We rent survey and inspection aircraft to contractors, who treat them roughly and send them back dirty.
We want an electric six-rotor drone (hexacopter) that flies long, carries our modules and is quickly repaired.

1. **Quantity and cost:** 300 a year. Build cost is at most €4,500 each with packs, and tooling is written off over three years.
2. **Modules:** up to 2 kg, 170 mm wide, 130 long and 55 deep. Each has a flat top with four M3 clearance holes at 18 by 34 mm, and needs 12 V at 2 A. Renters change modules by hand. No more than a quarter of the rotor vibration in hover may reach them.
3. **Endurance:** 45 minutes of hovering without payload, on our standard packs: 22.2 V, 22 Ah, 90 × 200 × 62 mm, 2.55 kg, with 150 A QS8-S plugs. Packs are changed without tools.
4. **Mass:** at most 14 kg ready to fly without payload, so that one person can carry it.
5. **Room:** it stows assembled on a van shelf 1.5 m square with 330 mm of headroom. Our pads allow 2.0 m across the turning propellers.
6. **Landing:** 1.5 m/s on level ground with full payload, without damage.
7. **Heat:** a full charge of loaded hovering in dry air at 30 °C.
8. **Stopping:** the pilot and a person beside the craft can each cut power to all motors within half a second, even if the flight computer hangs. One broken wire must not stop the motors in flight.
9. **Repair:** a propeller must not fit a motor that turns the other way. A faulty motor drive is changed at our depot in 30 minutes, without soldering.
10. **Radio:** control at 2.4 GHz, telemetry at 900 MHz, video at 5.8 GHz. Control and picture must hold as the craft turns.
11. **Maker:** a light-metal and plastics shop. It can't lay up composites.

---

### Span, propellers and packs

Endurance, shelf and pad pull against each other, so I size the options at their limits. Ideal hover power is inversely proportional to propeller diameter.

| Option | Result | Verdict |
|---|---|---|
| 450 mm propellers on 600 mm arms | power × 580/450 = 1.29; 45 min becomes 35 | too short |
| 580 mm on 600 mm arms | 1,780 mm turning; about 1,290 × 1,350 parked | chosen |
| 653 mm on 673 mm arms | 1,999 mm turning | no margin on a 2.0 m pad |
| One pack | 488 Wh, about 34 min | too short |
| Two packs | 977 Wh / 1,300 W = 45 min | chosen |
| Three packs | about 49 min at 13.5 kg | four minutes for 2.55 kg |

The arms stay fixed. They fit the shelf, and a folding joint would only add play and wear. Neighbouring tips pass 20 mm apart.

I estimate 10.9 kg without payload. Thrust and landing are sized for 14.1 kg loaded, which leaves 1.2 kg for metal parts that come out heavy.

### What one rotor needs

- **Hover, loaded:** 14.1 × 9.81 / 6 = 23 N, at about 3,460 rpm and 0.6 N m.
- **Full speed:** 44 N at 4,800 rpm for 1.17 N m. Six give 264 N, or 1.9 times the loaded weight.
- **Motor:** a bought 58 mm outrunner, 280 rpm/V, rated 0.8 N m and 1.2 peak. At 0.034 N m/A, hover takes 18 A and the peak 36 A, under each arm's 40 A fuse. It drives directly, on two 6 × 15 × 5 bearings.
- **Cooling:** eight louvres in the pod's keel, about 800 mm² in all, admit air past the speed controller. A funnel with 1 mm round the bell makes the bell's fan draw that air through the winding. I expect about 80 °C in hover.

Carbon propellers cost more, a craft needs six, and renters break them. I mould both hands in glass-filled nylon. Brass sleeves carry the screws' preload past the nylon. Two dowels, 12° to one side of the blades, admit only the motor's own hand.

### From motor to frame

Each arm is a bought carbon tube, 25 mm outside and 23 inside. Full thrust, taken as 46 N, acts 465 mm from the root clamp: 46 × 465 / 435 mm³ = 49 MPa. Holes for the clocking pins go through the lower wall only, so nothing crosses the cable way.

Six split clamps, 50 mm long, stand between two plates 28 mm apart. Bought carbon sheet would be lighter, but it costs more and the cost aim is tight. I use 2 mm 7075 and accept the mass.

### Landing on two springs

Stiff legs on pads with 10 mm of travel would together see 2 × (15.9 + 1.4) J / 0.010 m = 3,460 N. Instead each leg is an arched 12 mm plate that bends. At an estimated 21 N/mm it rises 31 mm and takes 650 N. Two legs store 21 × 31² = 20 J, which matches 15.9 J of motion and 4.3 J of drop.

- **Rails beside the first window:** 650 × 290 / (2 × 10.9 × 12² / 6) = 360 MPa, against a yield of 503.
- **Root screws:** the two inner M5 screws take about 5.3 kN each, so they are class 10.9.
- **Bracket:** the leg's 222 N m stay out of the arm's clamp. A milled bracket reaches both plates, and two 6 mm dowels in each take 222 / 0.030 / 2 = 3.7 kN apiece. That is 3,700 / (6 × 2) = 310 MPa on the holes. They are reamed, so that all the dowels share.

The legs stay low for the shelf. That leaves 98 mm under the payload plate, enough for flat modules but not for a hanging gimbal.

### A module that hangs quietly

A mount bolted to the frame would pass on all the 58 Hz vibration. The carrier hangs on four 12 N/mm rubber cones instead. With the flex of its arms I expect 20 Hz under 2 kg, which passes 1 / ((58/20)² − 1), about a seventh. A 1 kg module swings near 27 Hz, and more than a quarter reaches it. Washers stop it after 2.5 mm up and 5.5 mm down. The belly has a window round it and carries only itself.

Light modules therefore get ballast from the kit: steel plates of 170 × 130 × 3 mm, 0.52 kg each, screwed between module and payload plate. A module takes as many as stay within 2 kg, so at least 1.48 kg hangs there. That swings near 23 Hz, while the lighter craft's rotors turn at 54: 1 / ((54/23)² − 1) is 0.22, under a quarter. The plates cost flight time. Module and plates together must stay within 55 mm, to keep the room for landing. A 1 kg module takes one plate and may be 52 mm deep; the lightest take three and may be 46. Deeper ones can't have them.

Loose screws get lost in the field, so the module's plate slides into a 45° dovetail. A spring plunger clicks in, and a thumb screw wedges out the play. Both knobs stand outside the module's width.

### Power that can be cut without the flight controller

The packs feed a distribution board under the lower plate, with a transistor and a fuse for each arm. The transistors are off when the packs are plugged in, and the transmitter latches them on. The latch has two channels with separate leads, and either holds alone, so one broken wire in them stops nothing. With a single supply to the flight controller, a break there would still stop the motors. So two 5 V regulators feed it, one on the lower plate and one on the distribution board, each with its own fuse and leads. Either gives 5 V × 3 A = 15 W. The flight controller, its radios and the positioning unit take 5 W, which leaves 10 for the lamp and the stop receiver, so either holds alone. A break inside an arm stops that one motor. With the opposite one idling, the other four carry 14.1 × 9.81 / 4 = 35 N each, under their 44, but whether the craft then lands under control is to be tested. The pilot's switch or the button in the tail drops both channels in about 0.3 s, without the flight controller. The button lies inside the ring of propellers, so nobody should reach for it while they turn. The person beside the craft holds a radio stop instead. Its receiver sits under the lower plate, behind the plastic belly, and drops both channels without the flight controller: 0.1 s for the radio and 0.3 s for the latch make 0.4 s. Its outputs close to stop, so a broken lead there doesn't stop the motors. It would disable the radio stop, though, so that is tried before each take-off.

Neighbouring battery terminals are always of opposite polarity, 16 mm apart. A moulded guard puts a wall between them and keeps the lugs from turning.

Each arm carries a 14 AWG pair and a signal pair in its tube. The packs use 8 AWG leads at the tail; the satellite receiver and its compass sit at the nose. Control and video have two antennas each under the belly, and telemetry has one.

### Pieces and processes

| Pieces | Material | Process and what it asks |
|---|---|---|
| Frame plates, payload carrier | 7075, 2 mm | laser; flat outlines |
| Legs | 7075, 12 mm | laser, rolled, then windows milled |
| Motor mounts, leg brackets | 7075 | milled in two set-ups |
| Root clamps and caps, mount caps | 6061 | sawn extrusion; a constant section |
| Payload shoe and plate | 6061 | milled, hard anodised for sliding |
| Ballast plates (not in the model) | steel, 3 mm | laser; flat outlines |
| Battery deck, damping plate, receiver and button brackets | 5052 | laser, bent where needed |
| Canopy and rim, shoulder ring, belly and lips, pods | ASA | moulded; draft, thin even walls |
| Root sockets, skids, hub caps, propellers | PA6-GF30 | moulded |
| Board guard | PC-ABS V0 | moulded |
| Lamp lens | resin | printed; a mould wouldn't pay |
| Distribution board, speed controllers, lamp board | FR4 | assembled |
| Gasket, pads; skid soles | foam; CR rubber | steel-rule die |

Motors, tubes, packs, radios, regulators, flight controller, dampers and connectors are bought.

### Assembly and repair

1. Wire motor, mount and controller on the bench. Draw the plugged leads through the tube, then close pod and socket.
2. Fit the lower plate with its electronics and the distribution board.
3. Lay each arm in its clamp. Two keeper screws shut it before the upper plate goes on.
4. Add shoulder ring, upper plate, brackets and legs, then payload carrier, belly and shoe.
5. Fit deck, packs and canopy, and the propellers last.

The canopy slides 9 mm aft on four keyholes after a plunger is pulled. To change a drive, take off the propeller, canopy, packs and deck, unplug the arm, open the pod and the mount's clamp, and draw the unit out with its leads. The plug passes the tube's 19 mm bushes.

### Check against the brief

| Need | Verdict |
|---|---|
| Cost, tooling | not costed; 7075 plates, moulded propellers, sawn clamps and the printed lens serve it |
| Module size, supply | met: about 195 mm between the knobs; about 2.7 A left after the video link |
| Module change by hand | to be tested |
| Vibration | missed for light modules too deep for ballast plates: over a quarter with 1 kg; a seventh expected with 2 kg, and 0.22 at most with the plates |
| 45 min hover | to be tested; the sum leaves nothing in hand, and at 12.1 kg it falls below 40 |
| Packs without tools | met: latch, straps and plugs |
| 14 kg | to be tested; 10.9 estimated, 12.1 allowed for |
| Shelf and pad | met: about 1,290 × 1,350 × 289 mm, blades across the arms; 1,780 turning |
| Landing | to be tested; a 55 mm module keeps about 6 mm |
| Heat | to be tested |
| Stop by the pilot | to be tested; 0.3 s expected, plus the control radio's own delay, which may take 0.2 |
| Stop from beside the craft | to be tested; 0.4 s expected with the hand-held radio stop |
| One broken wire | not shown for the control receiver, whose two stop outputs share one lead (point 4 below); harmless in the leads of the button and the stop receiver, and in either supply of the flight controller; inside an arm it stops one motor of six, and landing on the rest is to be tested |
| Wrong propeller | met: the two hands' dowels stand 24° apart, and turning the propeller to suit puts its screws out of line |
| Drive change | no soldering; the 30 minutes to be tested |
| Radio | to be tested |
| Maker | met: no piece is laid up here; the carbon tubes are bought cut and drilled |

The weak spots are my trade-offs. The leg works at 72% of yield, before notches and fatigue, and its bracket, as I estimate, at 80%. Their joint to the frame will spring by about 0.6°. Telemetry has no second antenna. The canopy's vents are open, so this is a dry-weather craft.

### What comes next

Besides the tests, five points are still open, and all hold up the release. The model that follows has no answer to them yet.

1. Work out ballast for light modules too deep for the plates. It has to lie beside the module, clear of knobs, antennas and outlet, and mustn't use up the 6 mm under it.
2. Ask the buyer whether the 45 minutes may empty the packs. Keeping 15% for the landing leaves 0.85 × 45 = 38, and larger propellers would need wider pads.
3. Cost the craft with its packs against the €4,500, with the tooling spread over 900 craft.
4. Lay out the control receiver's stop outputs so that no single break in their lead, or in the receiver's supply, drops both channels.
5. Work out the notches at the leg's window corners, and the fatigue of leg and bracket over repeated landings. If either governs, the piece needs a stronger section.

design.py (build123d, millimetres) builds the pieces and their assembly, and ends with product, the parts list, where each made piece names the folder of its shop programs. Its other words: bodies: what moves as one, the first standing still; joins: how the copies of a body hold; joints: a tree, each at 0 in the pose drawn; after: joints that move first; holds_by: the pair that keeps a setting, or hand, or load; lifts_off: kept on by its weight, or free to be pulled out; stops: copies that meet at the end of a range; cables: drawn only; order: each copy with the way it comes from, and how far; show: about six seconds of the product at work; comes_out: pulls right out; in_place: wound, tied or threaded where it sits; carries: the load of its use; yearly: how many are made in a year; spec: the ratings, loads, sizes and flows of such a product; aside: pushed off its place meanwhile; drives: what moves each axis; tools: tool points with their payload; balances: it walks, flies, swims or balances; tolerances: datums, sizes and fits that matter, by piece. Part 1 of 4:

FILE: design.py
"""Six-rotor survey aircraft. The nose is toward -y; an arm's pieces are drawn along +x, with z = 0 on its tube's axis."""
import math
from functools import cache

from build123d import *


# ---- Layout
ARM_REACH, ARM_Z = 600, 160
ARMS = (240, 180, 120, 60, 0, 300)  # rotors 1 to 6, clockwise from the nose; the odd ones turn anticlockwise
SIDE_ARMS = (0, 180)  # those above the legs
BLADE_ANGLE = 91.5  # as parked, from the arm
TUBE_D, TUBE_BORE, TUBE_FROM, TUBE_TO = 25, 23, 85, 556
DRAFT, PIN_DRAFT, LEAD_IN = 0.75, -0.55, 0.5
LEAN = math.tan(math.radians(DRAFT))
CLEAR = {2.2: 2.5, 3: 3.4, 4: 4.5, 5: 5.5}  # clearance holes
PILOT, PILOT_BOSS, HEAD_ROOM, HEAD_BOSS, HEAD_FLOOR = 1.7, 4.4, 4.8, 7.4, 2  # round a 2.2 tapping screw
CLINCH = {3: (4.2, 6.3, 1.5), 4: (5.4, 7.9, 2), 6: (8.7, 11, 4)}  # self-clinching nuts: hole, body, height
WASHER = (7, 3.2, 0.5)  # ISO 7089 M3
PIN, PIN_KNURL, PIN_HOLE = (3, 3, 3.5), 0.08, 3.1  # a press-in pilot pin's size, length and seat; what its knurl adds; the hole that it enters

# ---- Canopy: the corners of its right half
RIM_Z, CANOPY_WALL, CANOPY_EDGE = 186, 2.2, 4
CANOPY_PULL = 28  # it leaves its mould forward and up, by this angle from upright
CHIN, NOSE, BROW, CROWN = (0, -185, RIM_Z), (0, -210, 237), (0, -175, 289), (0, 165, 259)
JAW, CHEEK = (132, -111, RIM_Z), (129, -108, 254)
EAVE, FLANK = (125, 85, 250), (179, -20, RIM_Z)
HIP, TAIL = (125, 135, RIM_Z), (0, 210, RIM_Z)
VENT_START, VENT_PITCH = (17, 14), (9.3, 8.2)  # along the rim and up the flank's ridge
VENT_ROWS = ((8, 5), (7, 4.2), (6, 3.4), (5, 2.8), (4, 2.2), (3, 1.8))  # holes and their size

# ---- Canopy rim: the bevelled band under the canopy, with its flange and the chin lamp
FLANGE_Z, RIM_WALL, RIM_LAND, RIM_REACH = 178, 2, 2, 177.5  # its widest corners end flush with the canopy's rounded edges
RIM_FOOT = ((0, -165), (106, -119), (155, -16), (107, 120), (0, 188))
RIM_OPENING = ((21, -150), (21, -133), (56, -133), (93, -112), (114, -66), (105, -56), (106, -44), (133, -30), (138, -20), (138, 20), (112, 66), (87, 109), (51, 130),
               (14, 130), (14, 172))
RIM_RIBS, RIM_RIB, RIM_RIB_TOP = (0.3, 0.7), (2.7, 9, 1.2), 189  # they centre the canopy for bonding: share of each side; from and to inside its edge, thickness
LENS, LENS_TOP, LENS_WALL, LENS_GLUE = ((0, -175), (30, -155), (-30, -155)), 184, 1.2, 0.1
LAMP_BOARD, LAMP_Y, BOARD_T = (36, 22), -129, 1.6  # the lamp stays on the frame and shines into the lens
GASKET_T, GASKET_INSET = 3, (0.5, 7)  # soft foam, squeezed by a third against rattle; the vents are open, so it keeps no rain out

# ---- Canopy bayonet: the canopy is set down aft of its place and pushed forward, until its latch clicks in
CANOPY_SLIDE, STUD, KEYHOLE = 9, (7, 1.8, 4, 2.5, 4.5), (11, 4.4)  # a DIN 923 M3 screw: head, its height, shoulder, its length, thread; the keyhole's eye and slot
STUDS, STUD_BOSS, STUD_TOP, STUD_WEB, INSERT_L = [(s * x, y) for x, y in ((112, -50), (46, 147)) for s in (1, -1)], 8, 183, 1.4, 5
LATCH, LATCH_TOP, LATCH_ROD = (-28, 156), 181.5, 4
BUTTON_Y, BUTTON_Z, BUTTON_WINDOW, BUTTON_W, BUTTON_FOOT, BUTTON_SCREWS = 170, 225, 22, 24, 139, [(0, 145), (0, 158)]  # the stop button, behind a window in the tail

# ---- Hull: corners from the nose round to the side, at each level; it is the same fore and aft
HULL_WALL, HULL_FLAT, TUBE_PLAY, PLATE_PLAY = 2, 146, 0.6, 0.5
DECK_Z, BILGE_Z, FLOOR_Z = 176, 132, 114
HULL_TOP = ((0, -137), (53, -137), (92, -114), (118, -70), (145, -22))
HULL_BELT = ((0, -140), (49.5, -140), (96.5, -112.8), (134, -80), (HULL_FLAT, -27))
HULL_BILGE = ((0, -127), (62, -127), (88, -104), (117, -68), (121, -24))
HULL_FLOOR = ((0, -97), (44, -97), (69, -80), (88, -51), (90, -18))
SHOULDER_SCREW, SHOULDER_BOSS_H, SHOULDER_WEB = (105.5, 61), 9, 1.6
NOTCH_X, NOTCH_W = 117, 71.5  # wider than a leg, so that the belly comes off past it
BELLY_POST, SWAY, ANTENNA_WAY = (76, 26), 3, 12  # the belly carries only itself: the payload carrier sways and sinks in a window of its floor, where water runs out too
LIP_WALL, LIP_NOSE, LIP_CORNER, LIP_TOP = 1.6, (0, -159, 133.2), (59, -142, 133), (0, -149, 148.5)
LIP_SEAT = ((26, 149), (55, 143), (61, 132.4))  # x and z on the belly's end wall

# ---- Centre frame
PLATE_T, PLATE_INSET = 2, 9
TONGUES = ((24, -154), (24, -100), (58, 100), (58, 163), (18, 177))  # the upper plate's, at nose and tail
CLAMP_L, CLAMP_H, CLAMP_SLIT, CLAMP_WALL, CLAMP_POST, CLAMP_FOOT = 50, 14, 1, 1.5, 8, 9
CLAMP_X, CLAMP_Y, CLAMP_PIN = TUBE_FROM + CLAMP_L / 2, 17, 96
CLAMP_BOLTS, KEEPERS = [(x, s * CLAMP_Y) for x in (92, 128) for s in (1, -1)], [(CLAMP_X, s * CLAMP_Y) for s in (1, -1)]  # two keepers shut each clamp before the upper plate goes on
DOG, DOG_HOLE = (2.8, 4, 3), 2.9  # a DIN 922 M4 screw's point, its length, and the thread's; the point clocks the tube, and the thread ends 1 short of the clamp
LOWER_Z, UPPER_Z = ARM_Z - CLAMP_H - PLATE_T, ARM_Z + CLAMP_H  # the plates' undersides
LOWER_APOTHEM, LOWER_TONGUE_W, LOWER_CENTRE_D, UPPER_WINDOW, LEAD_NOTCH = 118, 48, 44, 140, (9, 35, 108)
POSTS = [(96, 55.5), (-96, 55.5), (96, -55.5), (-96, -55.5), (0, 106), (0, -106)]
WEDGE_R, WEDGE_WINDOW, WEDGE_SLOT = 88, (20, 14), (93, 30)
PLUG_R, PLUG_HOLE, WAY_R, WAY_D, DECK_WAYS = 64, 22, 63, 15, [(29, -117), (20, 103.5)]  # the ways of plugs and leads
DAMPER, DAMPER_D, DAMPER_H, DAMPER_THREAD, DAMPER_STUD, SHEET_T = (27, 22), 10, 10, 4, 6, 1.5
WAY_GROMMET = (18.5, 12, 1.5)  # rim, bore, thickness of a rim; a three-way JST XH plug passes it
CONTROLLER, SOCKET, SOCKET_PITCH = (44, 84, 12), (2.5, 9, 4), 12  # a signal socket's depth, width and height
RADIO, REGULATOR, AERIAL_SOCKET, AERIAL_PITCH = (26, 24, 11), (26, 24, 12), (6, 4, 2), 10
WEDGES = {"Control receiver": 270, "Telemetry radio": 30, "Video link": 150, "Avionics regulator": 210, "Payload regulator": 330}
RADIOS = {"Control receiver": "Control antenna", "Telemetry radio": "Telemetry antenna", "Video link": "Video antenna"}
POWER_R, POWER_POST, POWER_POST_H, POWER_TAIL = 78, (41, 24), 18, (29, 76)  # the distribution board
EDGE_SOCKETS = {"pack sense": (30, -5), "stop A": (30, 6.5), "stop B": (150, -6.5), "video link": (150, 4), "avionics regulator": (210, 4), "remote switch": (270, -6),
                "payload outlet": (270, 6), "payload regulator": (330, 0), "second supply": (210, -5), "stop radio": (270, -17.5)}  # their wedge, and their place along its edge
STOP_RADIO, STOP_RADIO_AT = (22, 15, 7), (-23, -109.5)  # the hand-held stop's receiver, under the lower plate
BOARD_REGULATOR, BOARD_REGULATOR_AT = (22, 17, 7), (20, 0)  # the flight controller's second supply, on the distribution board
TERMINAL, TERMINAL_Y, TERMINAL_PITCH = (11, 7, 3), 69, 16  # flange, spigot and the height of each
LUG = (11, 1.2, 7.5, 9, 19)  # a ring lug's palm, its thickness, and its barrel's size, start and end
XT60, XT60_PITCH, XT60_PIN = (15.8, 8.2), 7.2, 4.5

# ---- Board guard: an insulating tray under the distribution board, with a cell for each battery lug that parts the poles and keeps the lug from turning
GUARD_WALL, GUARD_GAP, GUARD_BOSS = 1.5, 2.1, 6.4  # its floor stays 1 under the solder pins
BARRIER_T, BARRIER_Y, BARRIER_DROP = 2, (61.5, 91), 7.6  # the cells' walls reach past the lugs' barrels and below their screws' heads
FIN_Y, FIN_H, FIN_PLAY = 65, 5.6, 0.3  # between the poles they rise on through slots in the board

# ---- Antennas: a stub for each band hangs from an RP-SMA jack at the lower plate's edge, out through the belly and below the boards
ANTENNA_AT, ANTENNA_D, ANTENNA_NUT, ANTENNA_GAP = (108, 20), (8, 7), (9, 8), 3  # in a wedge; at root and tip; its coupling nut's size and length; under the plate
ANTENNA_L = {"Control antenna": 30, "Video antenna": 25, "Telemetry antenna": 40}  # for 2.4 GHz, 5.8 GHz and 900 MHz; the plate is their ground plane
ANTENNA_PLACES = {"Control antenna": ((210, 1), (330, -1)), "Video antenna": ((150, -1), (270, 1)), "Telemetry antenna": ((30, 1),)}  # wedge and side; a pair covers all headings
SMA, SMA_HOLE, SMA_FLAT, SMA_HEX, SMA_FERRULE = (6.35, 11), 6.5, 2.75, (8, 2), (3.5, 10)  # the 1/4-36 bush and its length; its D-hole; flange and nut; the lead's ferrule
ANTENNA_BORE = SMA[1] - PLATE_T - ANTENNA_GAP  # an antenna tightens on the end of its jack

# ---- Batteries and positioning unit
BATTERY, BATTERY_GAP, BATTERY_EDGE = (90, 200, 62), 2, 6
SPACER, TRAY_T, TRAY_WINDOW, TRAY_TONGUE, TRAY_FINGER, PAD_T = (6, 3), 2, (66, 46), (38, 128.5), 12, 1.5
END_STOP, STOP_PAD_H = (55, 40, 14), 11  # their x, width and height; a foam pad on each reaches down into its bend, and keeps the packs off the metal
STRAP_Y, STRAP = 38, (20, 1.2)
TRAY_Z = DECK_Z + SPACER[1]
BATTERY_Z = TRAY_Z + TRAY_T + PAD_T
INLET, QS8, QS8_PITCH, INLET_FLANGE, INLET_SCREWS = (22.5, 121), (27, 13), 14, (44, 17, 2), 37
MAST_W, MAST_T, MAST_Y, MAST_FOOT, MAST_H, MAST_TOP, MAST_SCREW = 36, 3, -111.5, 17, 73, 38, (11, -123.5)
GNSS, GNSS_Y = (50, 15), -94

CARRIER_POST, CARRIER_POST_H, CARRIER_W, CARRIER_ARM, CARRIER_EAR, CARRIER_R = (63, 56), 22, 76, 26, 20, 6
CONE_HOLE, CONE_RIM, CONE_WEB, CONE_HUB = 20, (24, 17, 2), 2.5, (9, 3.5)  # a damper's hole; its rims' size, bore and thickness; its cone's height of section; its hub
SLEEVE, SNUBBER = (6, 3.2, 14), (22, 3.2, 1.5)  # a washer at each end of its sleeve stops the rims after 2.5 up or 5.5 down, and is too large to pass the hole
SHOE, SHOE_CORNER, SHOE_SCREW, SHOE_SEAT, SHOE_ROOF, SHOE_WINDOW = (62, 70, 15), 4, (25.5, 26), (6, 8), 6, (26, 44, 7.5)
SHOE_APRON, SHOE_FLARE = 10, 3  # the roof runs on ahead of the lips, and is bevelled: the plate is laid against it and pushed
DOVETAIL_W, DOVETAIL_NECK, DOVETAIL_PLAY, DOVETAIL_LAND = 38, 29, 0.1, 2.5
PAYLOAD_L, PAYLOAD_T, PAYLOAD_NOSE, PAYLOAD_RAMP, PAYLOAD_HOLE = 56.5, 10, 14.5, 30, (9, 17)
STOP_Y, CATCH_Y, CATCH_Z, CATCH_D, CATCH_SLOT, CATCH_X, CATCH_STROKE, CATCH_ROD = 31, -10, -9.5, 3, 3.5, 15.5, 4.5, 62
LOCK_Z, LOCK_L, LOCK_TIP, KNOB = -11.5, 80, 1, (14, 8)  # the lock screw's cone wedges the plate against roof and lip; both knobs stand clear of a payload 190 wide
OUTLET, BUSH_D, BUSH_L = (30, -80), 12, 12

# ---- Root socket
SOCKET_WALL, SOCKET_ROOT, SOCKET_MOUTH, SOCKET_SLIT = 1.5, HULL_FLAT + 0.3, 276, 0.4  # the slit lets the screws draw the halves onto the tube
SOCKET_BELT = ((SOCKET_ROOT, 24, 0), (184, 34, 0), (SOCKET_MOUTH, 15.7, 0))
SOCKET_SHOULDER = ((SOCKET_ROOT + 11.5 * LEAN, 11, 11.5), (172, 20, 12), (SOCKET_MOUTH, 9.5, 10.5))
SOCKET_RIDGE = ((SOCKET_ROOT + 15 * LEAN, 0, 15), (172, 0, 19), (SOCKET_MOUTH, 0, 14.8))
SOCKET_KEEL = ((SOCKET_ROOT + 14.2 * LEAN, 12, -14.2), (184, 17, -14.2), (SOCKET_MOUTH, 6.5, -14.2))
SOCKET_SCALLOP, SCALLOP_R = ((268, 0), (260.5, 7), (SOCKET_MOUTH, 14.2)), 4  # the mouth is hollowed between points at ridge and belt
SOCKET_SCREWS, SOCKET_PILOTS, SOCKET_RIBS, RIB_T = [(x, s * y) for x, y in ((182, 19), (222, 17.5)) for s in (1, -1)], (9, 5.5), (166, 202), 1
SOCKET_PEG, SOCKET_PEG_D = 262, 1.8  # it clocks the socket in the tube's wall

# ---- Motor pod, about the motor's axis
POD_WALL, POD_MOUTH, POD_TOP, POD_BOTTOM, POD_OPENING = 1.5, -116, 19.5, -26, 65
POD_BELT = ((45, 0, 0), (31, 32, 0), (-23, 47.5, 0), (POD_MOUTH, 16, 0))
POD_DECK = ((34, 0, POD_TOP), (23, 25.5, POD_TOP), (-6, 33, POD_TOP), (-93, 17, 14.8), (POD_MOUTH, 6.5, 13.9))
POD_KEEL = ((31, 0, POD_BOTTOM), (17, 20, POD_BOTTOM), (0, 34.5, POD_BOTTOM), (POD_MOUTH, 6.5, -14))
POD_SCALLOP = ((-114.5, 0), (-109, 7.5), (POD_MOUTH, 13.2))
POD_SLOTS, POD_SLOT_W, POD_SLOT_FIRST, POD_SLOT_LAST = 4, 1.6, ((-60, 32.4), (-52, 29.6)), ((-42, 38.4), (-31, 33.6))
POD_SCREWS, POD_PILOT = [(-30, 24), (-30, -24)], 16
POD_PEGS, PEG, PEG_POST = [(-86, 18.5), (-86, -18.5), (37, 0)], (1.8, 3), 3.8
POD_SEAT_ROOM, POD_SEAT_BOSS = 7.5, 10.2
LOUVRES, LOUVRE, LOUVRE_X, LOUVRE_PITCH = 8, (40, 2.6), -8, 6  # air comes in at the keel, over the controller, and rain runs out there
BAFFLE_D, BAFFLE_Z, BAFFLE_T = 60, 13, 1.3  # a funnel round the bell, so that its fan draws that air through the winding

# ---- Motor mount and speed controller
MOUNT_W, MOUNT_FROM, SADDLE_TO, MOUNT_Z, MOUNT_TOP, MOUNT_CORNER = 38.6, -68, TUBE_TO - ARM_REACH, -14, -9, 3
MOUNT_WINDOW, MOUNT_HOLE, CAP_SCREWS = (24, 26, 3.5), 13, [(x, y) for x in (-62, -50) for y in (15.8, -15.8)]
CAP_WALL, CAP_FLANGE, MOTOR_SINK = 1.7, 8, 6.8
POD_SEATS, MOUNT_PIN = CAP_SCREWS[2:], -58  # the pin clocks the mount in the tube's wall
ESC_OUTLINE, ESC_SCREWS, ESC_SPACER = ((-37, 15.5), (-18, 24.5), (10, 24.5), (19, 17)), [(-18, 13), (-18, -13), (14, 0)], (7, 3, 1)
ESC_SUPPLY, ESC_PHASES, ESC_SIGNAL = [(-33.5, 6.5), (-33.5, -6.5)], [(-26.5, y) for y in (-6.2, 0, 6.2)], (-33.5, 0)
GROMMET_BORE, GROMMET_L, GROMMET_FLANGE = 19, 4, 1.2  # an XT60 plug passes it

# ---- Motor, with z = 0 on its mount
MOTOR_D, MOTOR_H, MOTOR_PCD, BASE, BASE_HUB = 58, 29, 25, (34, 5), (19, 22)
TEETH, POLES, CORE_D, CORE_Z, CORE_H, YOKE_D, TOOTH_W, SHOE_T = 24, 28, 50, 8, 13, 27, 1.8, 1.3
COIL, COIL_T, MAGNET, AIR_GAP = (14.6, 23), 2.2, (4.4, 2), 0.4
BELL_Z, BELL_BOSS, VANES, VANE_Z, VANE = 7, (27, 23), 12, 24, (2, 4.5)  # the bell's spokes are the vanes of a radial fan
SHAFT_D, SHAFT_END, SHAFT_THREAD, SHAFT_PILOT = 6, -2.2, (5, 9), 4.5
BEARING_D, BEARING_W, RACE_D, CLIP = 15, 5, 8.9, (5, 11, 0.7)

HUB_D, HUB_H, HUB_WALL, HUB_FLOOR, HUB_PCD, HUB_RIBS, HUB_RIB_T, HUB_RIB_FROM = 60, 17, 3.5, 4, 20, 6, 2.4, 14.5  # a ring round the screws ties the ribs' inner ends together
HUB_FILLET = 0.8  # round the bays between the ribs, and at the foot of the ring
HUB_BORE = SHAFT_D + 0.02
LIMITER, LIMITER_HEAD = (5, 3.2), (7, 1)  # a headed brass sleeve round each screw takes its preload to the bell, past the nylon
KEY, KEY_ANGLE, KEY_HOLE = (2, 6), 12, 2.2  # two dowels on the screws' circle, to the left or to the right of the blades, admit only the motor's own hand
CAP_H, CAP_CHAMFER, CAP_T, CAP_BOSS, CAP_INSERT = 3, 4, 1.8, (10.6, 11), (6.4, 7)
BLADE_Z, BLADE_LAND = 9, 0.8
BLADE = ((16, 21, 14.2, -24, 2.5, 6), (28, 16, 14.2, -21.5, 2.5, 6), (40, 12, 14.4, -20.5, 2.5, 5.6), (55, 10, 14.7, -23, 2.5, 5), (80, 9, 15, -28, 2.5, 4.5),
         (120, 10, 14.3, -32, 3.8, 3.9), (170, 12, 13.2, -30, 5.7, 3.2), (220, 13, 12.2, -22, 7.3, 2.5), (260, 12, 11.3, -14, 8.3, 1.9), (282, 9.5, 10.8, -9, 8.9, 1.5),
         (290, 5, 10.4, -5, 9.4, 1.2))  # radius; y and z of the leading edge, and of the trailing edge; thickness

LEG_T, LEG_ROOT_X, LEG_TOP, LEG_KNEE_X, LEG_KNEE_R, LEG_SLOPE = 12, 135.5, 140, 199, 208, 31
LEG_ROOT_W, LEG_WAIST, LEG_FOOT_W = 70, (110, 62), 25
LEG_WINDOWS = (((23, -23.2), (110, -22), (92, 0), (110, 22), (23, 23.2)), ((113, -21.8), (135, -20.6), (135, 20.6), (113, 21.8)),
               ((142, 0), (153, -19.6), (198, -17.2), (176, 18.4), (153, 19.6)), ((204, -16.9), (303, -8), (303, 8), (182, 18)))
LEG_CORNER, LEG_TILT = 3.2, LEG_SLOPE / 2  # the windows are milled after rolling, square to the middle of the knee
LEG_SCREWS, FOOT_SCREW, FOOT_THREAD = [(x, y) for x in (140.5, 152) for y in (29.5, -29.5)], 6.5, 11
BRACKET_X, BRACKET_Z, BRACKET_W, BRACKET_WINDOW, BRACKET_WINDOW_X, BRACKET_R, KEEPER_ROOM = (86, 96), 136, 46, (28, 20), 110, 5.5, 7
LUG_X, LUG_Y, LUG_TOP, LUG_CHAMFER, LUG_THREAD, SEAT_X = (113, 157), (24.5, 35), 158, 6, 9.5, LEG_ROOT_X - 0.5
UPRIGHT_TO, UPRIGHT_TOP, UPRIGHT_R = LUG_X[0] + 15, UPPER_Z - 0.3, 3  # each lug rises beside the arm's clamp to the upper plate
DOWEL, DOWEL_PRESS, DOWEL_SLIP, DOWEL_DEPTH = (6, 12), 5.98, 6.03, 8.7  # two dowels in each plate take the leg's moment; reamed in bracket and plate; in an upright
PLATE_POSITION, BRACKET_POSITION = 0.03, 0.02  # how true the dowels' holes lie, so that all eight go in at once
LOWER_DOWELS, UPPER_DOWELS = [(101, s * 27) for s in (1, -1)], [((LUG_X[0] + UPRIGHT_TO) / 2, s * sum(LUG_Y) / 2) for s in (1, -1)]

# ---- Skid: x across it from the edge that stands on the floor, z from its sole toward the leg
SKID_ROWS = ((0, 28, 16.5), (140, 24.5, 13.6), (270, 17, 7))  # y, width, depth
SKID_WALL, SKID_DRAFT, SKID_BEVEL, SKID_NOSE, SKID_POCKET, POCKET_PLAY, POCKET_FLOOR = 3, 1.5, 1.5, 20, 7, 0.25, 3
SKID_RIBS, SKID_RIB_T, SOLE_HOLE = (55, 110, 165, 220), 1.8, 9
SOLE_T, SOLE_R, SOLE_FLAP = 2, 2, 5.5  # the sole is wrapped round the edge that stands on the floor

KNEE_FROM = LEG_KNEE_X - LEG_ROOT_X
KNEE_LENGTH = math.radians(LEG_SLOPE) * (LEG_KNEE_R + LEG_T / 2)
SIN, COS = math.sin(math.radians(LEG_SLOPE)), math.cos(math.radians(LEG_SLOPE))
POCKET_X, POCKET_Z = SKID_ROWS[0][1] / 2, SKID_ROWS[0][2] - SKID_POCKET
FOOT_Z = (POCKET_X - SOLE_R) * COS + (POCKET_Z - SOLE_R) * SIN + SOLE_R + SOLE_T  # the middle of the leg's end, with the sole's bend on the floor
LEG_LENGTH = KNEE_FROM + KNEE_LENGTH + (LEG_TOP - LEG_T - LEG_KNEE_R + (LEG_KNEE_R + LEG_T / 2) * COS - FOOT_Z) / SIN
ON_FLOOR, HANGING = (Align.CENTER, Align.CENTER, Align.MIN), (Align.CENTER, Align.CENTER, Align.MAX)


# ======== Shared shapes

def four(x, y):
    return [(x, y), (-x, y), (-x, -y), (x, -y)]


def circle_of_four(d):
    return four(d / math.sqrt(8), d / math.sqrt(8))


def both_sides(half):
    """An outline from the corners of its right half."""
    return [*half, *((-x, y) for x, y in half[::-1])]


def turned(point, angle):
    """A point of an arm's or a wedge's frame, in the craft's."""
    c, s = math.cos(math.radians(angle)), math.sin(math.radians(angle))
    return (point[0] * c - point[1] * s, point[0] * s + point[1] * c, *point[2:])


def on_axis(point):
    return (point[0], 0, point[2])


def level(outline, z):
    return [(x, y, z) for x, y in outline]


def band(lower, upper):
    """The facets between two rows of corners."""
    return [(a, b, d, c) for a, b, c, d in zip(lower, lower[1:], upper, upper[1:])]


def faceted(facets, across, wall=0.0, rim=None):
    """The solid inside flat or ruled facets, which are given for one half and mirrored in coordinate `across`.
    With a wall it is the room inside them, open where a facet lies in the plane `rim`."""
    flip = lambda p: tuple(-v if i == across else v for i, v in enumerate(p))
    facets = [list(dict.fromkeys(f)) for f in [*facets, *([flip(p) for p in f] for f in facets)]]
    corners = {p: [] for f in facets for p in f}
    middle = sum(map(Vector, corners), Vector()) / len(corners)
    for f in facets:
        is_open = rim is not None and all(rim.contains(p) for p in f)
        exact = is_open or any(len({p[i] for p in f}) == 1 for i in range(3))
        for a, p, b in zip(f[-1:] + f, f, f[1:] + f[:1]):
            normal = (Vector(a) - Vector(p)).cross(Vector(b) - Vector(p))
            if normal.length > 1e-6:
                corners[p].append((normal.normalized() * math.copysign(1, normal.dot(Vector(p) - middle)), 0 if is_open else wall, exact))
    moved = {}
    for p, sides in corners.items():
        shift = Vector()
        for _ in range(40 if wall else 0):
            shift += sum((n * (depth - shift.dot(n)) for n, depth, _ in sides), Vector()) / len(sides)
            for n, depth, exact in sides:
                shift += n * (depth - shift.dot(n)) * exact
        moved[p] = Vector(p) - shift
    faces = []
    for f in facets:
        c = [moved[p] for p in f]
        twisted = len(c) == 4 and abs((c[1] - c[0]).cross(c[2] - c[0]).normalized().dot(c[3] - c[0])) > 1e-7
        faces.append(Face.make_surface_from_curves(Edge.make_line(c[0], c[1]), Edge.make_line(c[3], c[2])) if twisted else Face(Wire.make_polygon(c)))
    return Solid(Shell(faces)).fix().clean()


def pins(points, d, z0, z1, draft=0.0):
    """Upright cylinders of diameter d at z0; with a draft they grow toward z1."""
    grown, way = d + 2 * abs(z1 - z0) * math.tan(math.radians(draft)), (0, 0, math.copysign(1, z1 - z0))
    planes = [Plane((x, y, z0), z_dir=way) for x, y in points]
    return [Solid.make_cone(d / 2, grown / 2, abs(z1 - z0), p) if draft else Solid.make_cylinder(d / 2, abs(z1 - z0), p) for p in planes]


def blind_holes(points, d, core, z0, depth):
    """Tapped or reamed holes that go up from z0 (down, if depth is negative), each with its drilled run-out and point."""
    way, run_out = math.copysign(1, depth), max(2 * (d - core), 1)
    tip = [Solid.make_cone(core / 2, 0, core / 2 * math.tan(math.radians(20)), Plane((x, y, z0 + depth + way * run_out), z_dir=(0, 0, way))) for x, y in points]
    return [*pins(points, d, z0, z0 + depth), *pins(points, core, z0, z0 + depth + way * run_out), *tip]


def tube_way(x0, x1, play=0.0):
    return Solid.make_cylinder(TUBE_D / 2 + play, x1 - x0, Plane.YZ.offset(x0))


def scallop(corners, side, grown=0.0):
    """What is hollowed out of the mouth of an upper (1) or lower (-1) half; the corners run from its ridge to its belt."""
    (ridge, _), hollow, (mouth, half) = corners
    beyond = mouth + math.copysign(10, mouth - ridge)
    with BuildPart(mode=Mode.PRIVATE) as room:
        with BuildSketch(Plane.XY.offset(-side)) as plan:
            with BuildLine():
                Polyline(*corners, (beyond, half), (beyond, -half), (mouth, -half), (hollow[0], -hollow[1]), close=True)
            make_face()
            fillet([v for v in plan.vertices() if abs(v.X - hollow[0]) < 0.01], SCALLOP_R)
            if grown:
                offset(amount=grown, kind=Kind.INTERSECTION)
        extrude(amount=22, dir=(0, 0, side), taper=-2 * DRAFT)
    return room.part


def hull_row(quarter):
    """Half of the hull's outline, from the nose to the tail."""
    return [*quarter, *((x, -y) for x, y in quarter[::-1])]


@cache
def deck_outline(inset, tongues=None):
    """The top of the hull, drawn in by inset; with the tongues at nose and tail, grown by that much."""
    with BuildSketch(mode=Mode.PRIVATE) as ends:
        Polygon(*both_sides(TONGUES), align=None)
        fillet(ends.vertices(), 5)
        if tongues:
            offset(amount=tongues)
    with BuildSketch(mode=Mode.PRIVATE) as outline:
        Polygon(*both_sides(hull_row(HULL_TOP)[1:-1]), align=None)
        offset(amount=-inset, kind=Kind.INTERSECTION)
        if tongues is not None:
            add(ends.sketch)
    return outline.sketch


# ======== Canopy

@cache
def canopy_body(wall=0.0):
    body = faceted([(CHIN, JAW, CHEEK, NOSE), (NOSE, CHEEK, EAVE, BROW), (BROW, EAVE, CROWN), (JAW, EAVE, CHEEK), (JAW, FLANK, EAVE), (FLANK, HIP, EAVE),
                    (HIP, TAIL, CROWN, EAVE), (CHIN, JAW, FLANK, HIP, TAIL)], 0, wall, Plane.XY.offset(RIM_Z))
    return body if wall else body.fillet(CANOPY_EDGE, [e for e in body.edges() if e.center().Z > RIM_Z + 1])


def canopy_vents():
    along, up = ((Vector(p) - Vector(FLANK)).normalized() for p in (JAW, EAVE))
    pull = Vector(0, 0, 1).rotate(Axis.X, CANOPY_PULL)
    holes = [(Vector(FLANK) + along * (VENT_START[0] + k * VENT_PITCH[0]) + up * (VENT_START[1] + row * VENT_PITCH[1]), d) for row, (count, d) in enumerate(VENT_ROWS) for k in range(count)]
    return [Solid.make_cylinder(d / 2, 9, Plane(Vector(side * p.X, p.Y, p.Z) - pull * 6, z_dir=pull)) for p, d in holes for side in (1, -1)]


def canopy_shell():
    with BuildPart(mode=Mode.PRIVATE) as shell:
        add(canopy_body())
        add(canopy_body(CANOPY_WALL), mode=Mode.SUBTRACT)
        add(canopy_vents(), mode=Mode.SUBTRACT)
    return shell.part


def make_canopy():
    with BuildPart() as canopy:
        add(canopy_shell())
        with Locations(Plane((0, TAIL[1], BUTTON_Z), z_dir=(0, -1, 0))):
            Cylinder(BUTTON_WINDOW / 2, TAIL[1] - BUTTON_FOOT, align=ON_FLOOR, mode=Mode.SUBTRACT)
    return canopy.part


@cache
def rim_body(wall=0.0):
    top, foot = [CHIN, JAW, FLANK, HIP, TAIL], level(RIM_FOOT, FLANGE_Z)
    land = [(0.999 * x, 0.999 * y, RIM_Z - RIM_LAND) for x, y, _ in top]
    return faceted([top, *band(top, land), *band(land, foot), foot], 0, wall, Plane.XY.offset(RIM_Z))


def lens_window(inset=0.0):
    """The lens's outline through the rim, or what lies inset within it."""
    with BuildPart(mode=Mode.PRIVATE) as window:
        with BuildSketch(Plane.XY.offset(FLANGE_Z - 1)):
            Polygon(*LENS, align=None)
            if inset:
                offset(amount=-inset, kind=Kind.INTERSECTION)
        extrude(amount=RIM_Z - FLANGE_Z + 1, taper=-2 * DRAFT)
    return window.part


def lens_body(inset=0.0):
    """It is flush with the rim's outside."""
    return lens_window(inset) & rim_body(inset)


def rim_ribs():
    """They reach up into the canopy, a glue line short of its wall."""
    start, end, thick = RIM_RIB
    corners = [Vector(x, y) for x, y, _ in (CHIN, JAW, FLANK, HIP, TAIL)]
    with BuildPart(mode=Mode.PRIVATE) as ribs:
        with BuildSketch(Plane.XY.offset(RIM_RIB_TOP)):
            for a, b in zip(corners, corners[1:]):
                with Locations([Location(a + (b - a) * u, math.degrees(math.atan2((b - a).Y, (b - a).X))) * Pos(0, start) for u in RIM_RIBS]):
                    Rectangle(thick, end - start, align=(Align.CENTER, Align.MIN))
            mirror(about=Plane.YZ)
        extrude(amount=FLANGE_Z - RIM_RIB_TOP, taper=-DRAFT)
        add(rim_body(RIM_WALL / 2) + canopy_body(CANOPY_WALL + LENS_GLUE), mode=Mode.INTERSECT)
    return ribs.solids()


def make_canopy_rim():
    middle, seat = FLANGE_Z + RIM_WALL / 2, UPPER_Z + STUD[3]
    with BuildPart() as rim:
        with BuildSketch(Plane.XY.offset(middle)):
            for x, y in STUDS:
                SlotCenterPoint((1.25 * x, 1.25 * y), (x, y), STUD_WEB)
        extrude(amount=STUD_TOP - middle - 0.5, taper=DRAFT)
        add(rim_body(RIM_WALL / 2), mode=Mode.INTERSECT)
        add(rim_body() - rim_body(RIM_WALL))
        with PolarLocations(RIM_REACH, 2):
            Box(10, 100, 2 * RIM_Z, align=(Align.MIN, Align.CENTER, Align.MIN), mode=Mode.SUBTRACT)
        with BuildSketch(Plane.XY.offset(FLANGE_Z - 1)):
            Polygon(*both_sides(RIM_OPENING), align=None)
        extrude(amount=RIM_WALL + 1.5, mode=Mode.SUBTRACT)
        add(rim_ribs())
        add(pins(STUDS, STUD_BOSS, STUD_TOP, middle, DRAFT) + pins(STUDS, STUD_BOSS, seat, middle - 0.5, DRAFT) + pins([LATCH], STUD_BOSS, LATCH_TOP, middle, DRAFT))
        with Locations((0, RIM_OPENING[0][1], middle)):  # it meets the deck's finger when the screws' heads are under their eyes
            Box(TRAY_FINGER + 4, RIM_WALL, LATCH_TOP - middle, align=(Align.CENTER, Align.MAX, Align.MIN))
        add(lens_window(-LENS_GLUE), mode=Mode.SUBTRACT)
        add(pins(STUDS, 4, seat, STUD_TOP), mode=Mode.SUBTRACT)  # for M3 heat-set inserts
        add(pins([LATCH], CLEAR[3], FLANGE_Z, LATCH_TOP), mode=Mode.SUBTRACT)
    return rim.part


def make_lamp_lens():
    with BuildPart() as lens:
        add(lens_body())
        add(lens_body(LENS_WALL), mode=Mode.SUBTRACT)
        split(bisect_by=Plane.XY.offset(LENS_TOP), keep=Keep.BOTTOM)
    return lens.part


def make_lamp_board():
    with BuildPart() as board:
        with BuildSketch():
            RectangleRounded(*LAMP_BOARD, 2)
            with Locations([(x, y - LAMP_Y) for x, y in MAST_HOLES]):
                Circle(CLEAR[3] / 2, mode=Mode.SUBTRACT)
        extrude(amount=BOARD_T)
    return board.part


def make_canopy_gasket():
    with BuildPart() as gasket:
        with BuildSketch():
            add(deck_outline(GASKET_INSET[0]))
            add(deck_outline(GASKET_INSET[1]), mode=Mode.SUBTRACT)
        extrude(amount=GASKET_T)
    return gasket.part


# ======== Hull

def hull_tube_ways(arms=ARMS, play=TUBE_PLAY):
    return [Rot(0, 0, a) * Pos(0, 0, ARM_Z) * tube_way(CLAMP_X, SOCKET_MOUTH, play) for a in arms]


@cache
def shoulder_body(wall=0.0):
    belt, top = level(hull_row(HULL_BELT), ARM_Z), level(hull_row(HULL_TOP), DECK_Z)
    return faceted([belt, *band(belt, top), top], 0, wall, Plane.XY.offset(ARM_Z))


def make_shoulder_ring():
    with BuildPart() as ring:
        with BuildSketch(Plane.XY.offset(UPPER_Z)):
            for x, y in four(*SHOULDER_SCREW):
                SlotCenterPoint((1.15 * x, 1.15 * y), (x, y), SHOULDER_WEB)
        extrude(amount=-SHOULDER_BOSS_H, taper=DRAFT)
        add(shoulder_body(HULL_WALL / 2), mode=Mode.INTERSECT)
        add(pins(four(*SHOULDER_SCREW), PILOT_BOSS + 0.4, UPPER_Z - SHOULDER_BOSS_H, UPPER_Z, DRAFT))
        add(shoulder_body() - shoulder_body(HULL_WALL))
        with BuildSketch(Plane.XY.offset(UPPER_Z)):
            add(deck_outline(PLATE_INSET - PLATE_PLAY, PLATE_PLAY))
        extrude(amount=PLATE_T, mode=Mode.SUBTRACT)
        add(hull_tube_ways(), mode=Mode.SUBTRACT)
        add(pins(four(*SHOULDER_SCREW), PILOT, UPPER_Z, ARM_Z, -PIN_DRAFT), mode=Mode.SUBTRACT)
    return ring.part


@cache
def belly_body(wall=0.0):
    belt, bilge, floor = (level(hull_row(row), z) for row, z in ((HULL_BELT, ARM_Z), (HULL_BILGE, BILGE_Z), (HULL_FLOOR, FLOOR_Z)))
    return faceted([belt, *band(belt, bilge), *band(bilge, floor), floor], 0, wall, Plane.XY.offset(ARM_Z))


def belly_notches():
    with BuildPart(mode=Mode.PRIVATE) as notches:
        with BuildSketch(Plane.XY.offset(BILGE_Z - 4)):
            with PolarLocations(NOTCH_X, 2):
                Rectangle(40, NOTCH_W, align=(Align.MIN, Align.CENTER))
        extrude(amount=ARM_Z - BILGE_Z + 4, taper=-DRAFT)
    return notches.solids()


def antenna_ways():
    return pins(ANTENNAS, ANTENNA_WAY, FLOOR_Z, BILGE_Z, DRAFT)


def make_belly_cover():
    with BuildPart() as belly:
        add(belly_body())
        add(belly_body(HULL_WALL), mode=Mode.SUBTRACT)
        add(belly_notches(), mode=Mode.SUBTRACT)
        add(hull_tube_ways([a for a in ARMS if a not in SIDE_ARMS]), mode=Mode.SUBTRACT)
        with BuildSketch(Plane.XY.offset(FLOOR_Z)):
            add(carrier_outline())
            offset(amount=SWAY)
            with Locations(four(*BELLY_POST)):
                Circle(CLEAR[3] / 2)
        extrude(amount=HULL_WALL, mode=Mode.SUBTRACT)
        add(antenna_ways(), mode=Mode.SUBTRACT)
    return belly.part


def end_wall(x, z):
    """A point on the belly's front wall."""
    return (x, HULL_BILGE[0][1] + (HULL_BELT[0][1] - HULL_BILGE[0][1]) * (z - BILGE_Z) / (ARM_Z - BILGE_Z), z)


LIP_PLANE = Plane(end_wall(0, BILGE_Z), x_dir=(1, 0, 0), z_dir=Vector(1, 0, 0).cross(Vector(end_wall(0, ARM_Z)) - Vector(end_wall(0, BILGE_Z))))


@cache
def lip_body(wall=0.0):
    top, side, foot = (end_wall(*p) for p in LIP_SEAT)
    top_middle, foot_middle = end_wall(0, top[2]), end_wall(0, foot[2])
    return faceted([(top_middle, top, LIP_TOP), (LIP_TOP, top, LIP_CORNER, LIP_NOSE), (top, side, LIP_CORNER), (side, foot, LIP_CORNER),
                    (LIP_NOSE, LIP_CORNER, foot, foot_middle), (top_middle, top, side, foot, foot_middle)], 0, wall, LIP_PLANE)


def make_belly_lip():
    with BuildPart() as lip:
        add(lip_body())
        add(lip_body(LIP_WALL), mode=Mode.SUBTRACT)
    return lip.part


# ======== Centre frame

def on_arms(points, arms=ARMS):
    return [turned(p, a) for a in arms for p in points]


JACKS = {name: [Rot(0, 0, a) * Pos(ANTENNA_AT[0], side * ANTENNA_AT[1]) for a, side in places] for name, places in ANTENNA_PLACES.items()}
ALL_JACKS = [place for places in JACKS.values() for place in places]
ANTENNAS = [(place.position.X, place.position.Y) for place in ALL_JACKS]
INLETS = [INLET, (-INLET[0], INLET[1])]
INLET_HOLES = [(x + k * INLET_SCREWS / 2, y) for x, y in INLETS for k in (1, -1)]
MAST_HOLES = [MAST_SCREW, (-MAST_SCREW[0], MAST_SCREW[1])]
LOWER_WAYS = [turned((WAY_R, 0), a) for a in WEDGES.values()]
TERMINALS = [(x * TERMINAL_PITCH / 2, TERMINAL_Y) for x in (1, 3, -3, -1)]  # plus and minus of the right pack, then of the left: both have their plus toward -x
BARRIERS = [k * TERMINAL_PITCH for k in range(-2, 3)]
HUNG_POSTS = four(*POWER_POST) + four(*CARRIER_POST) + four(*BELLY_POST)
DOG_SCREWS, CLAMP_PINS = on_arms([(CLAMP_X, 0)]), on_arms([(CLAMP_PIN, 0)])
CLAMP_NUTS = on_arms(CLAMP_BOLTS, [a for a in ARMS if a not in SIDE_ARMS]) + DOG_SCREWS  # the side arms' bolts end in the leg brackets
UPPER_NUTS = INLET_HOLES + MAST_HOLES + BUTTON_SCREWS
LOWER_CLINCHED = ((four(*DAMPER), CLINCH[3][0]), (CLAMP_NUTS, CLINCH[4][0]), (CLAMP_PINS, PIN[2]))
UPPER_CLINCHED = ((UPPER_NUTS, CLINCH[3][0]), ([LATCH], CLINCH[6][0]))
LOWER_REAMED, UPPER_REAMED = (((on_arms(dowels, SIDE_ARMS), DOWEL_SLIP),) for dowels in (LOWER_DOWELS, UPPER_DOWELS))


def d_section(d, flat):
    """A circle with one flat, at that distance from its centre."""
    with BuildSketch(mode=Mode.PRIVATE) as section:
        Circle(d / 2)
        with Locations((flat, 0)):
            Rectangle(d, d, align=(Align.MIN, Align.CENTER), mode=Mode.SUBTRACT)
    return section.sketch


def make_lower_plate():
    with BuildPart() as plate:
        with BuildSketch() as outline:
            RegularPolygon(LOWER_APOTHEM, 6, major_radius=False)
            with PolarLocations(0, 3):
                Rectangle(2 * (TUBE_FROM + CLAMP_L), LOWER_TONGUE_W)
            with PolarLocations(TUBE_FROM + CLAMP_L, 6):
                Rectangle(10, LOWER_TONGUE_W, align=(Align.MIN, Align.CENTER), mode=Mode.SUBTRACT)
            with Locations(four(LUG_X[0] + 9, LOWER_TONGUE_W / 2 + 10)):  # room for the leg brackets' lugs
                Rectangle(22, 20, mode=Mode.SUBTRACT)
            for side in (1, -1):
                with Locations((side * (LEAD_NOTCH[0] + LEAD_NOTCH[1]) / 2, LEAD_NOTCH[2])):
                    Rectangle(LEAD_NOTCH[1] - LEAD_NOTCH[0], 11, align=(Align.CENTER, Align.MIN), mode=Mode.SUBTRACT)
            fillet(outline.vertices(), 3)
            Circle(LOWER_CENTRE_D / 2, mode=Mode.SUBTRACT)
            with PolarLocations(PLUG_R, 6):
                Circle(PLUG_HOLE / 2, mode=Mode.SUBTRACT)
            with PolarLocations(WEDGE_R, 6, 30):
                RectangleRounded(*WEDGE_WINDOW, 4, mode=Mode.SUBTRACT)
            with Locations(ALL_JACKS):
                add(d_section(SMA_HOLE, SMA_FLAT), mode=Mode.SUBTRACT)
            for points, d in ((on_arms(CLAMP_BOLTS, SIDE_ARMS), CLEAR[4]), (POSTS + HUNG_POSTS + on_arms(KEEPERS), CLEAR[3]), (LOWER_WAYS, WAY_D), *LOWER_CLINCHED, *LOWER_REAMED):
                with Locations(points):
                    Circle(d / 2, mode=Mode.SUBTRACT)
        extrude(amount=PLATE_T)
    return plate.part


def keyhole():
    """A screw's shoulder stands at the origin; a funnel leads it there from the eye."""
    eye, slot = KEYHOLE[0] / 2, KEYHOLE[1] / 2
    with BuildSketch(mode=Mode.PRIVATE) as hole:
        with Locations((0, CANOPY_SLIDE)):
            Circle(eye)
        SlotCenterPoint((0, CANOPY_SLIDE / 2), (0, slot - STUD[2] / 2), 2 * slot)
        Polygon(*both_sides([(slot, STUD[0] / 2 - 1), (0.8 * eye, CANOPY_SLIDE - 0.6 * eye)]), align=None)
    return hole.sketch


def make_upper_plate():
    with BuildPart() as plate:
        with BuildSketch():
            add(deck_outline(PLATE_INSET, 0))
            Circle(UPPER_WINDOW / 2, mode=Mode.SUBTRACT)
            with Locations([Rot(0, 0, WEDGES[name]) * Pos(WEDGE_SLOT[0], 0) for name in RADIOS]):  # over their aerial sockets
                SlotOverall(WEDGE_SLOT[1], WEDGE_WINDOW[1], rotation=90, mode=Mode.SUBTRACT)
            with Locations(INLETS):
                RectangleRounded(QS8[0] + 0.6, QS8[1] + 0.6, 1, mode=Mode.SUBTRACT)
            with Locations(STUDS):
                add(keyhole(), mode=Mode.SUBTRACT)
            for points, d in ((on_arms(CLAMP_BOLTS), CLEAR[4]), (POSTS, CLEAR[3]), (four(*SHOULDER_SCREW), CLEAR[2.2]), (DECK_WAYS, WAY_D), *UPPER_CLINCHED, *UPPER_REAMED):
                with Locations(points):
                    Circle(d / 2, mode=Mode.SUBTRACT)
        extrude(amount=PLATE_T)
    return plate.part


def clamp_profile():
    """Half a ring between two posts for the bolts, as extruded."""
    with BuildSketch(mode=Mode.PRIVATE) as profile:
        Circle(TUBE_D / 2 + CLAMP_WALL)
        with GridLocations(2 * CLAMP_Y, 0, 2, 1):
            Rectangle(CLAMP_POST, 2 * CLAMP_H)
        Rectangle(2 * CLAMP_Y, CLAMP_H + 2)
        Rectangle(CLAMP_FOOT, 2 * CLAMP_H)
        Circle(TUBE_D / 2, mode=Mode.SUBTRACT)
        split(bisect_by=Plane.XZ.offset(-CLAMP_SLIT / 2), keep=Keep.BOTTOM)
    return profile.sketch


def clamp_half(*holes):
    """Its face on the plate is up."""
    with BuildPart() as clamp:
        with BuildSketch(Plane.YZ.offset(TUBE_FROM)):
            add(clamp_profile())
        extrude(amount=CLAMP_L)
        for points, d in ((CLAMP_BOLTS, CLEAR[4]), *holes):
            add(pins(points, d, 0, CLAMP_H), mode=Mode.SUBTRACT)
    return clamp.part


def make_root_clamp():
    return clamp_half((KEEPERS, CLEAR[3]), ([(CLAMP_PIN, 0)], PIN_HOLE), ([(CLAMP_X, 0)], DOG_HOLE))


def make_root_cap():
    return clamp_half((KEEPERS, 3))


def make_damping_plate():
    with BuildPart() as plate:
        with BuildSketch():
            RectangleRounded(2 * DAMPER[0] + 10, 2 * DAMPER[1] + 16, 6)
            RectangleRounded(DAMPER[0], 2 * DAMPER[1] - 8, 5, mode=Mode.SUBTRACT)
            with Locations(four(*DAMPER)):
                Circle(CLEAR[3] / 2, mode=Mode.SUBTRACT)
        extrude(amount=SHEET_T)
    return plate.part


def power_outline():
    with BuildSketch(mode=Mode.PRIVATE) as outline:
        corners = [turned((POWER_R, 0), a) for a in (-60, 0, 60)]
        Polygon(*both_sides([*corners, POWER_TAIL]), align=None)
        fillet(outline.vertices(), 8)
    return outline.sketch


def fins(grown=0.0):
    """The plan of the guard's three walls between the poles, where they pass the board."""
    with BuildSketch(mode=Mode.PRIVATE) as plan:
        for x in BARRIERS[1:-1]:
            SlotCenterPoint((x, (FIN_Y + BARRIER_Y[1]) / 2), (x, FIN_Y), BARRIER_T + 2 * grown)
    return plan.sketch


def make_power_board():
    with BuildPart() as board:
        with BuildSketch():
            add(power_outline())
            add(fins(FIN_PLAY), mode=Mode.SUBTRACT)
            with Locations(four(*POWER_POST)):
                Circle(1.6, mode=Mode.SUBTRACT)
            with PolarLocations(PLUG_R, len(ARMS)):
                with GridLocations(0, XT60_PITCH, 1, 2):
                    Circle(XT60_PIN / 2, mode=Mode.SUBTRACT)  # for the cups of an XT60 socket
            with Locations(TERMINALS):
                Circle(TERMINAL[1] / 2 + 0.1, mode=Mode.SUBTRACT)
        extrude(amount=BOARD_T)
    return board.part

def make_board_guard():
    """The board lies on z = 0."""
    waist, back = Plane.XY.offset(-GUARD_GAP), BARRIER_Y[0] + GUARD_WALL
    with BuildPart() as guard:
        with BuildSketch(waist):
            add(power_outline())
        extrude(amount=-GUARD_WALL, taper=DRAFT)
        with BuildSketch(waist):
            add(power_outline())
            offset(amount=-GUARD_WALL, mode=Mode.SUBTRACT)
        extrude(amount=GUARD_GAP)
        add(pins(four(*POWER_POST), GUARD_BOSS, 0, -GUARD_GAP, DRAFT))
        with Locations((0, back - GUARD_WALL / 2, 0)):
            Box(2 * BARRIERS[-1], 40, 20, align=(Align.CENTER, Align.MIN, Align.CENTER), mode=Mode.SUBTRACT)
        with BuildSketch(waist) as cells:
            with Locations((0, BARRIER_Y[0])):
                Rectangle(2 * BARRIERS[-1] + BARRIER_T, GUARD_WALL, align=(Align.CENTER, Align.MIN))
            for x in BARRIERS:
                SlotCenterPoint((x, (back + BARRIER_Y[1]) / 2), (x, back), BARRIER_T)
        extrude(amount=GUARD_GAP, taper=DRAFT)
        extrude(cells.sketch.face(), BARRIER_DROP - GUARD_GAP, (0, 0, -1), taper=DRAFT)
        with BuildSketch():
            add(fins(-GUARD_GAP * LEAN))
        extrude(amount=FIN_H, taper=DRAFT)
        add(pins(four(*POWER_POST), CLEAR[3], 0, -BARRIER_DROP), mode=Mode.SUBTRACT)
    return guard.part


TRAY_END = BATTERY[1] / 2 + PAD_T - TRAY_T  # where the end stops' bends begin


def battery_seat():
    """The grid that both packs lie on."""
    with BuildSketch(mode=Mode.PRIVATE) as seat:
        RectangleRounded(2 * BATTERY[0] + BATTERY_GAP, 2 * TRAY_END, 12)
        with GridLocations(BATTERY[0] - 2, TRAY_WINDOW[1] + 11, 2, 3):
            RectangleRounded(*TRAY_WINDOW, 8, mode=Mode.SUBTRACT)
    return seat.sketch


def deck_floor():
    """The seat with its feet, the tongue for the receiver's bracket, and the finger that stops the canopy's slide."""
    with BuildSketch(mode=Mode.PRIVATE) as floor:
        add(battery_seat())
        for width, reach, corner in ((*TRAY_TONGUE, 4), (TRAY_FINGER, -RIM_OPENING[0][1] - CANOPY_SLIDE, 2)):
            with Locations((0, -reach)):
                RectangleRounded(width, reach - TRAY_END + 8, corner, align=(Align.CENTER, Align.MIN))
        for x, y in POSTS[:5]:
            SlotCenterPoint((0.92 * x, y) if x else (0, 0.92 * y), (x, y), 12)
        with Locations(POSTS + MAST_HOLES):
            Circle(CLEAR[3] / 2, mode=Mode.SUBTRACT)
    return floor.sketch


def make_battery_deck():
    x, width, height = END_STOP
    half, face = TRAY_T / 2, TRAY_END + 1.5 * TRAY_T
    with BuildPart() as deck:
        for side in (1, -1):
            with BuildSketch([Plane.YZ.offset(s * x) for s in (1, -1)]):
                with BuildLine():
                    FilletPolyline((side * (TRAY_END - 1), half), (side * face, half), (side * face, height), radius=TRAY_T + half)
                trace(line_width=TRAY_T)
            extrude(amount=width / 2, both=True, dir=(1, 0, 0))
        with BuildSketch():
            add(deck_floor())
        extrude(amount=TRAY_T)
    return deck.part


def make_battery_pad():
    with BuildPart() as pad:
        with BuildSketch():
            add(battery_seat())
        extrude(amount=PAD_T)
    return pad.part


def make_stop_pad():
    with BuildPart() as pad:
        with BuildSketch():
            Rectangle(END_STOP[1], STOP_PAD_H)
        extrude(amount=PAD_T)
    return pad.part


def make_button_bracket():
    """An L of sheet that stands on z = 0."""
    half, height = PLATE_T / 2, BUTTON_Z - DECK_Z
    with BuildPart() as bracket:
        with BuildSketch(Plane.YZ):
            with BuildLine():
                FilletPolyline((BUTTON_FOOT, half), (BUTTON_Y - half, half), (BUTTON_Y - half, height), radius=PLATE_T + half)
            trace(line_width=PLATE_T)
        extrude(amount=BUTTON_W / 2, both=True)
        with Locations(Plane((0, BUTTON_Y - half, height), z_dir=(0, 1, 0))):
            Cylinder(BUTTON_W / 2, PLATE_T)
            Cylinder(BUSH_D / 2 + 0.15, PLATE_T, mode=Mode.SUBTRACT)  # for the M12 x 0.75 bush of a panel button
        add(pins(BUTTON_SCREWS, CLEAR[3], 0, PLATE_T), mode=Mode.SUBTRACT)
    return bracket.part


def make_receiver_bracket():
    """A Z of sheet; its origin is under the middle of the web."""
    half = MAST_T / 2
    with BuildPart() as bracket:
        with BuildSketch(Plane.YZ):
            with BuildLine():
                FilletPolyline((-MAST_FOOT, half), (0, half), (0, MAST_H - half), (MAST_TOP, MAST_H - half), radius=MAST_T + half)
            trace(line_width=MAST_T)
        extrude(amount=MAST_W / 2, both=True)
        add(pins([(x, y - MAST_Y) for x, y in MAST_HOLES], CLEAR[3], 0, MAST_T), mode=Mode.SUBTRACT)
    return bracket.part


# ======== Payload mount

def carrier_outline():
    """The shoe's back, with an arm to each damper and an ear for the outlet."""
    with BuildSketch(mode=Mode.PRIVATE) as outline:
        with Locations((0, -SHOE_APRON / 2)):
            Rectangle(CARRIER_W, SHOE[1] + SHOE_APRON)
        for x, y in four(*CARRIER_POST):
            SlotCenterPoint((x / 2, y / 2), (x, y), CARRIER_ARM)
        SlotCenterPoint((OUTLET[0], OUTLET[1] + CARRIER_EAR), OUTLET, CARRIER_EAR)
        fillet([v for v in outline.vertices() if all(math.dist((v.X, v.Y), end) > CARRIER_ARM / 2 + 1 for end in (*four(*CARRIER_POST), OUTLET))], CARRIER_R)
    return outline.sketch


def make_payload_carrier():
    with BuildPart() as carrier:
        with BuildSketch():
            add(carrier_outline())
            for points, d in ((four(*CARRIER_POST), CONE_HOLE), (four(*SHOE_SCREW), CLINCH[3][0]), ([OUTLET], BUSH_D + 0.3)):  # the last for the M12 x 0.75 bush of a panel socket
                with Locations(points):
                    Circle(d / 2, mode=Mode.SUBTRACT)
        extrude(amount=PLATE_T)
    return carrier.part


SHOE_SLOT, SHOE_MOUTH = DOVETAIL_W / 2 + DOVETAIL_LAND + 2.4 * DOVETAIL_PLAY, DOVETAIL_NECK / 2 + LEAD_IN  # half its width at the roof, and between the lips
CATCH_THREAD, CATCH_DRILL, LOCK_DRILL = 9, 16.5, 21


def shoe_outline():
    with BuildSketch(mode=Mode.PRIVATE) as outline:
        with Locations((0, -SHOE_APRON / 2)):
            RectangleRounded(SHOE[0], SHOE[1] + SHOE_APRON, SHOE_CORNER)
    return outline.sketch


def make_payload_shoe():
    """It hangs under z = 0."""
    width, length, height = SHOE
    front, lip = -length / 2 - SHOE_APRON, -SHOE_ROOF - SHOE_SLOT + SHOE_MOUTH
    with BuildPart() as shoe:
        with BuildSketch():
            add(shoe_outline())
            RectangleRounded(*SHOE_WINDOW, mode=Mode.SUBTRACT)
        extrude(amount=-height)
        with BuildSketch(Plane.XZ):
            Polygon(*both_sides([(SHOE_MOUTH, -height), (SHOE_MOUTH, lip), (SHOE_SLOT, -SHOE_ROOF)]), align=None)
        extrude(amount=length, both=True, mode=Mode.SUBTRACT)
        with BuildSketch(Plane.YZ):
            Polygon((front, -height), (-length / 2, -height), (-length / 2, -SHOE_ROOF), (front + SHOE_FLARE, -SHOE_ROOF), (front, SHOE_FLARE - SHOE_ROOF), align=None)
        extrude(amount=width, both=True, mode=Mode.SUBTRACT)
        add(pins(four(*SHOE_SCREW), CLEAR[3], 0, -height) + pins(four(*SHOE_SCREW), SHOE_SEAT[0], -SHOE_SEAT[1], -height) + pins([(0, STOP_Y)], 3, 0, -height), mode=Mode.SUBTRACT)
        with Locations(Plane((width / 2, CATCH_Y, CATCH_Z), z_dir=(-1, 0, 0))):
            Cylinder(3, CATCH_THREAD, align=ON_FLOOR, mode=Mode.SUBTRACT)
            Cylinder(2.5, CATCH_DRILL, align=ON_FLOOR, mode=Mode.SUBTRACT)
        with Locations(Plane((-width / 2, 0, LOCK_Z), z_dir=(1, 0, 0))):
            Cylinder(2, LOCK_DRILL, align=ON_FLOOR, mode=Mode.SUBTRACT)
    return shoe.part


PAYLOAD_FLANK = (DOVETAIL_W - DOVETAIL_NECK) / 2
NOTCHES = [(CATCH_X, CATCH_Y), (-CATCH_X, -CATCH_Y)]  # the plate latches either way round


def payload_outline(inset=0.0):
    """Its ramps lead it into the shoe, and push the catch aside."""
    half, end = DOVETAIL_W / 2, PAYLOAD_L / 2
    shoulder = end - (half - PAYLOAD_NOSE) / math.tan(math.radians(PAYLOAD_RAMP))
    with BuildSketch(mode=Mode.PRIVATE) as outline:
        Polygon(*both_sides([(PAYLOAD_NOSE, -end), (half, -shoulder), (half, shoulder), (PAYLOAD_NOSE, end)]), align=None)
        if inset:
            offset(amount=-inset, kind=Kind.INTERSECTION)
    return outline.sketch


def make_payload_plate():
    """It hangs under z = 0."""
    with BuildPart() as plate:
        with BuildSketch():
            add(payload_outline())
        extrude(amount=-DOVETAIL_LAND - PAYLOAD_FLANK)
        chamfer(plate.edges().group_by(Axis.Z)[0], PAYLOAD_FLANK)
        with BuildSketch():
            add(payload_outline(PAYLOAD_FLANK))
        extrude(amount=-PAYLOAD_T)
        with BuildSketch():
            for x, y in NOTCHES:
                SlotCenterPoint((1.5 * x, y), (x, y), CATCH_SLOT)
            with Locations(four(*PAYLOAD_HOLE)):
                Circle(1.5)
        extrude(amount=-PAYLOAD_T, mode=Mode.SUBTRACT)
    return plate.part
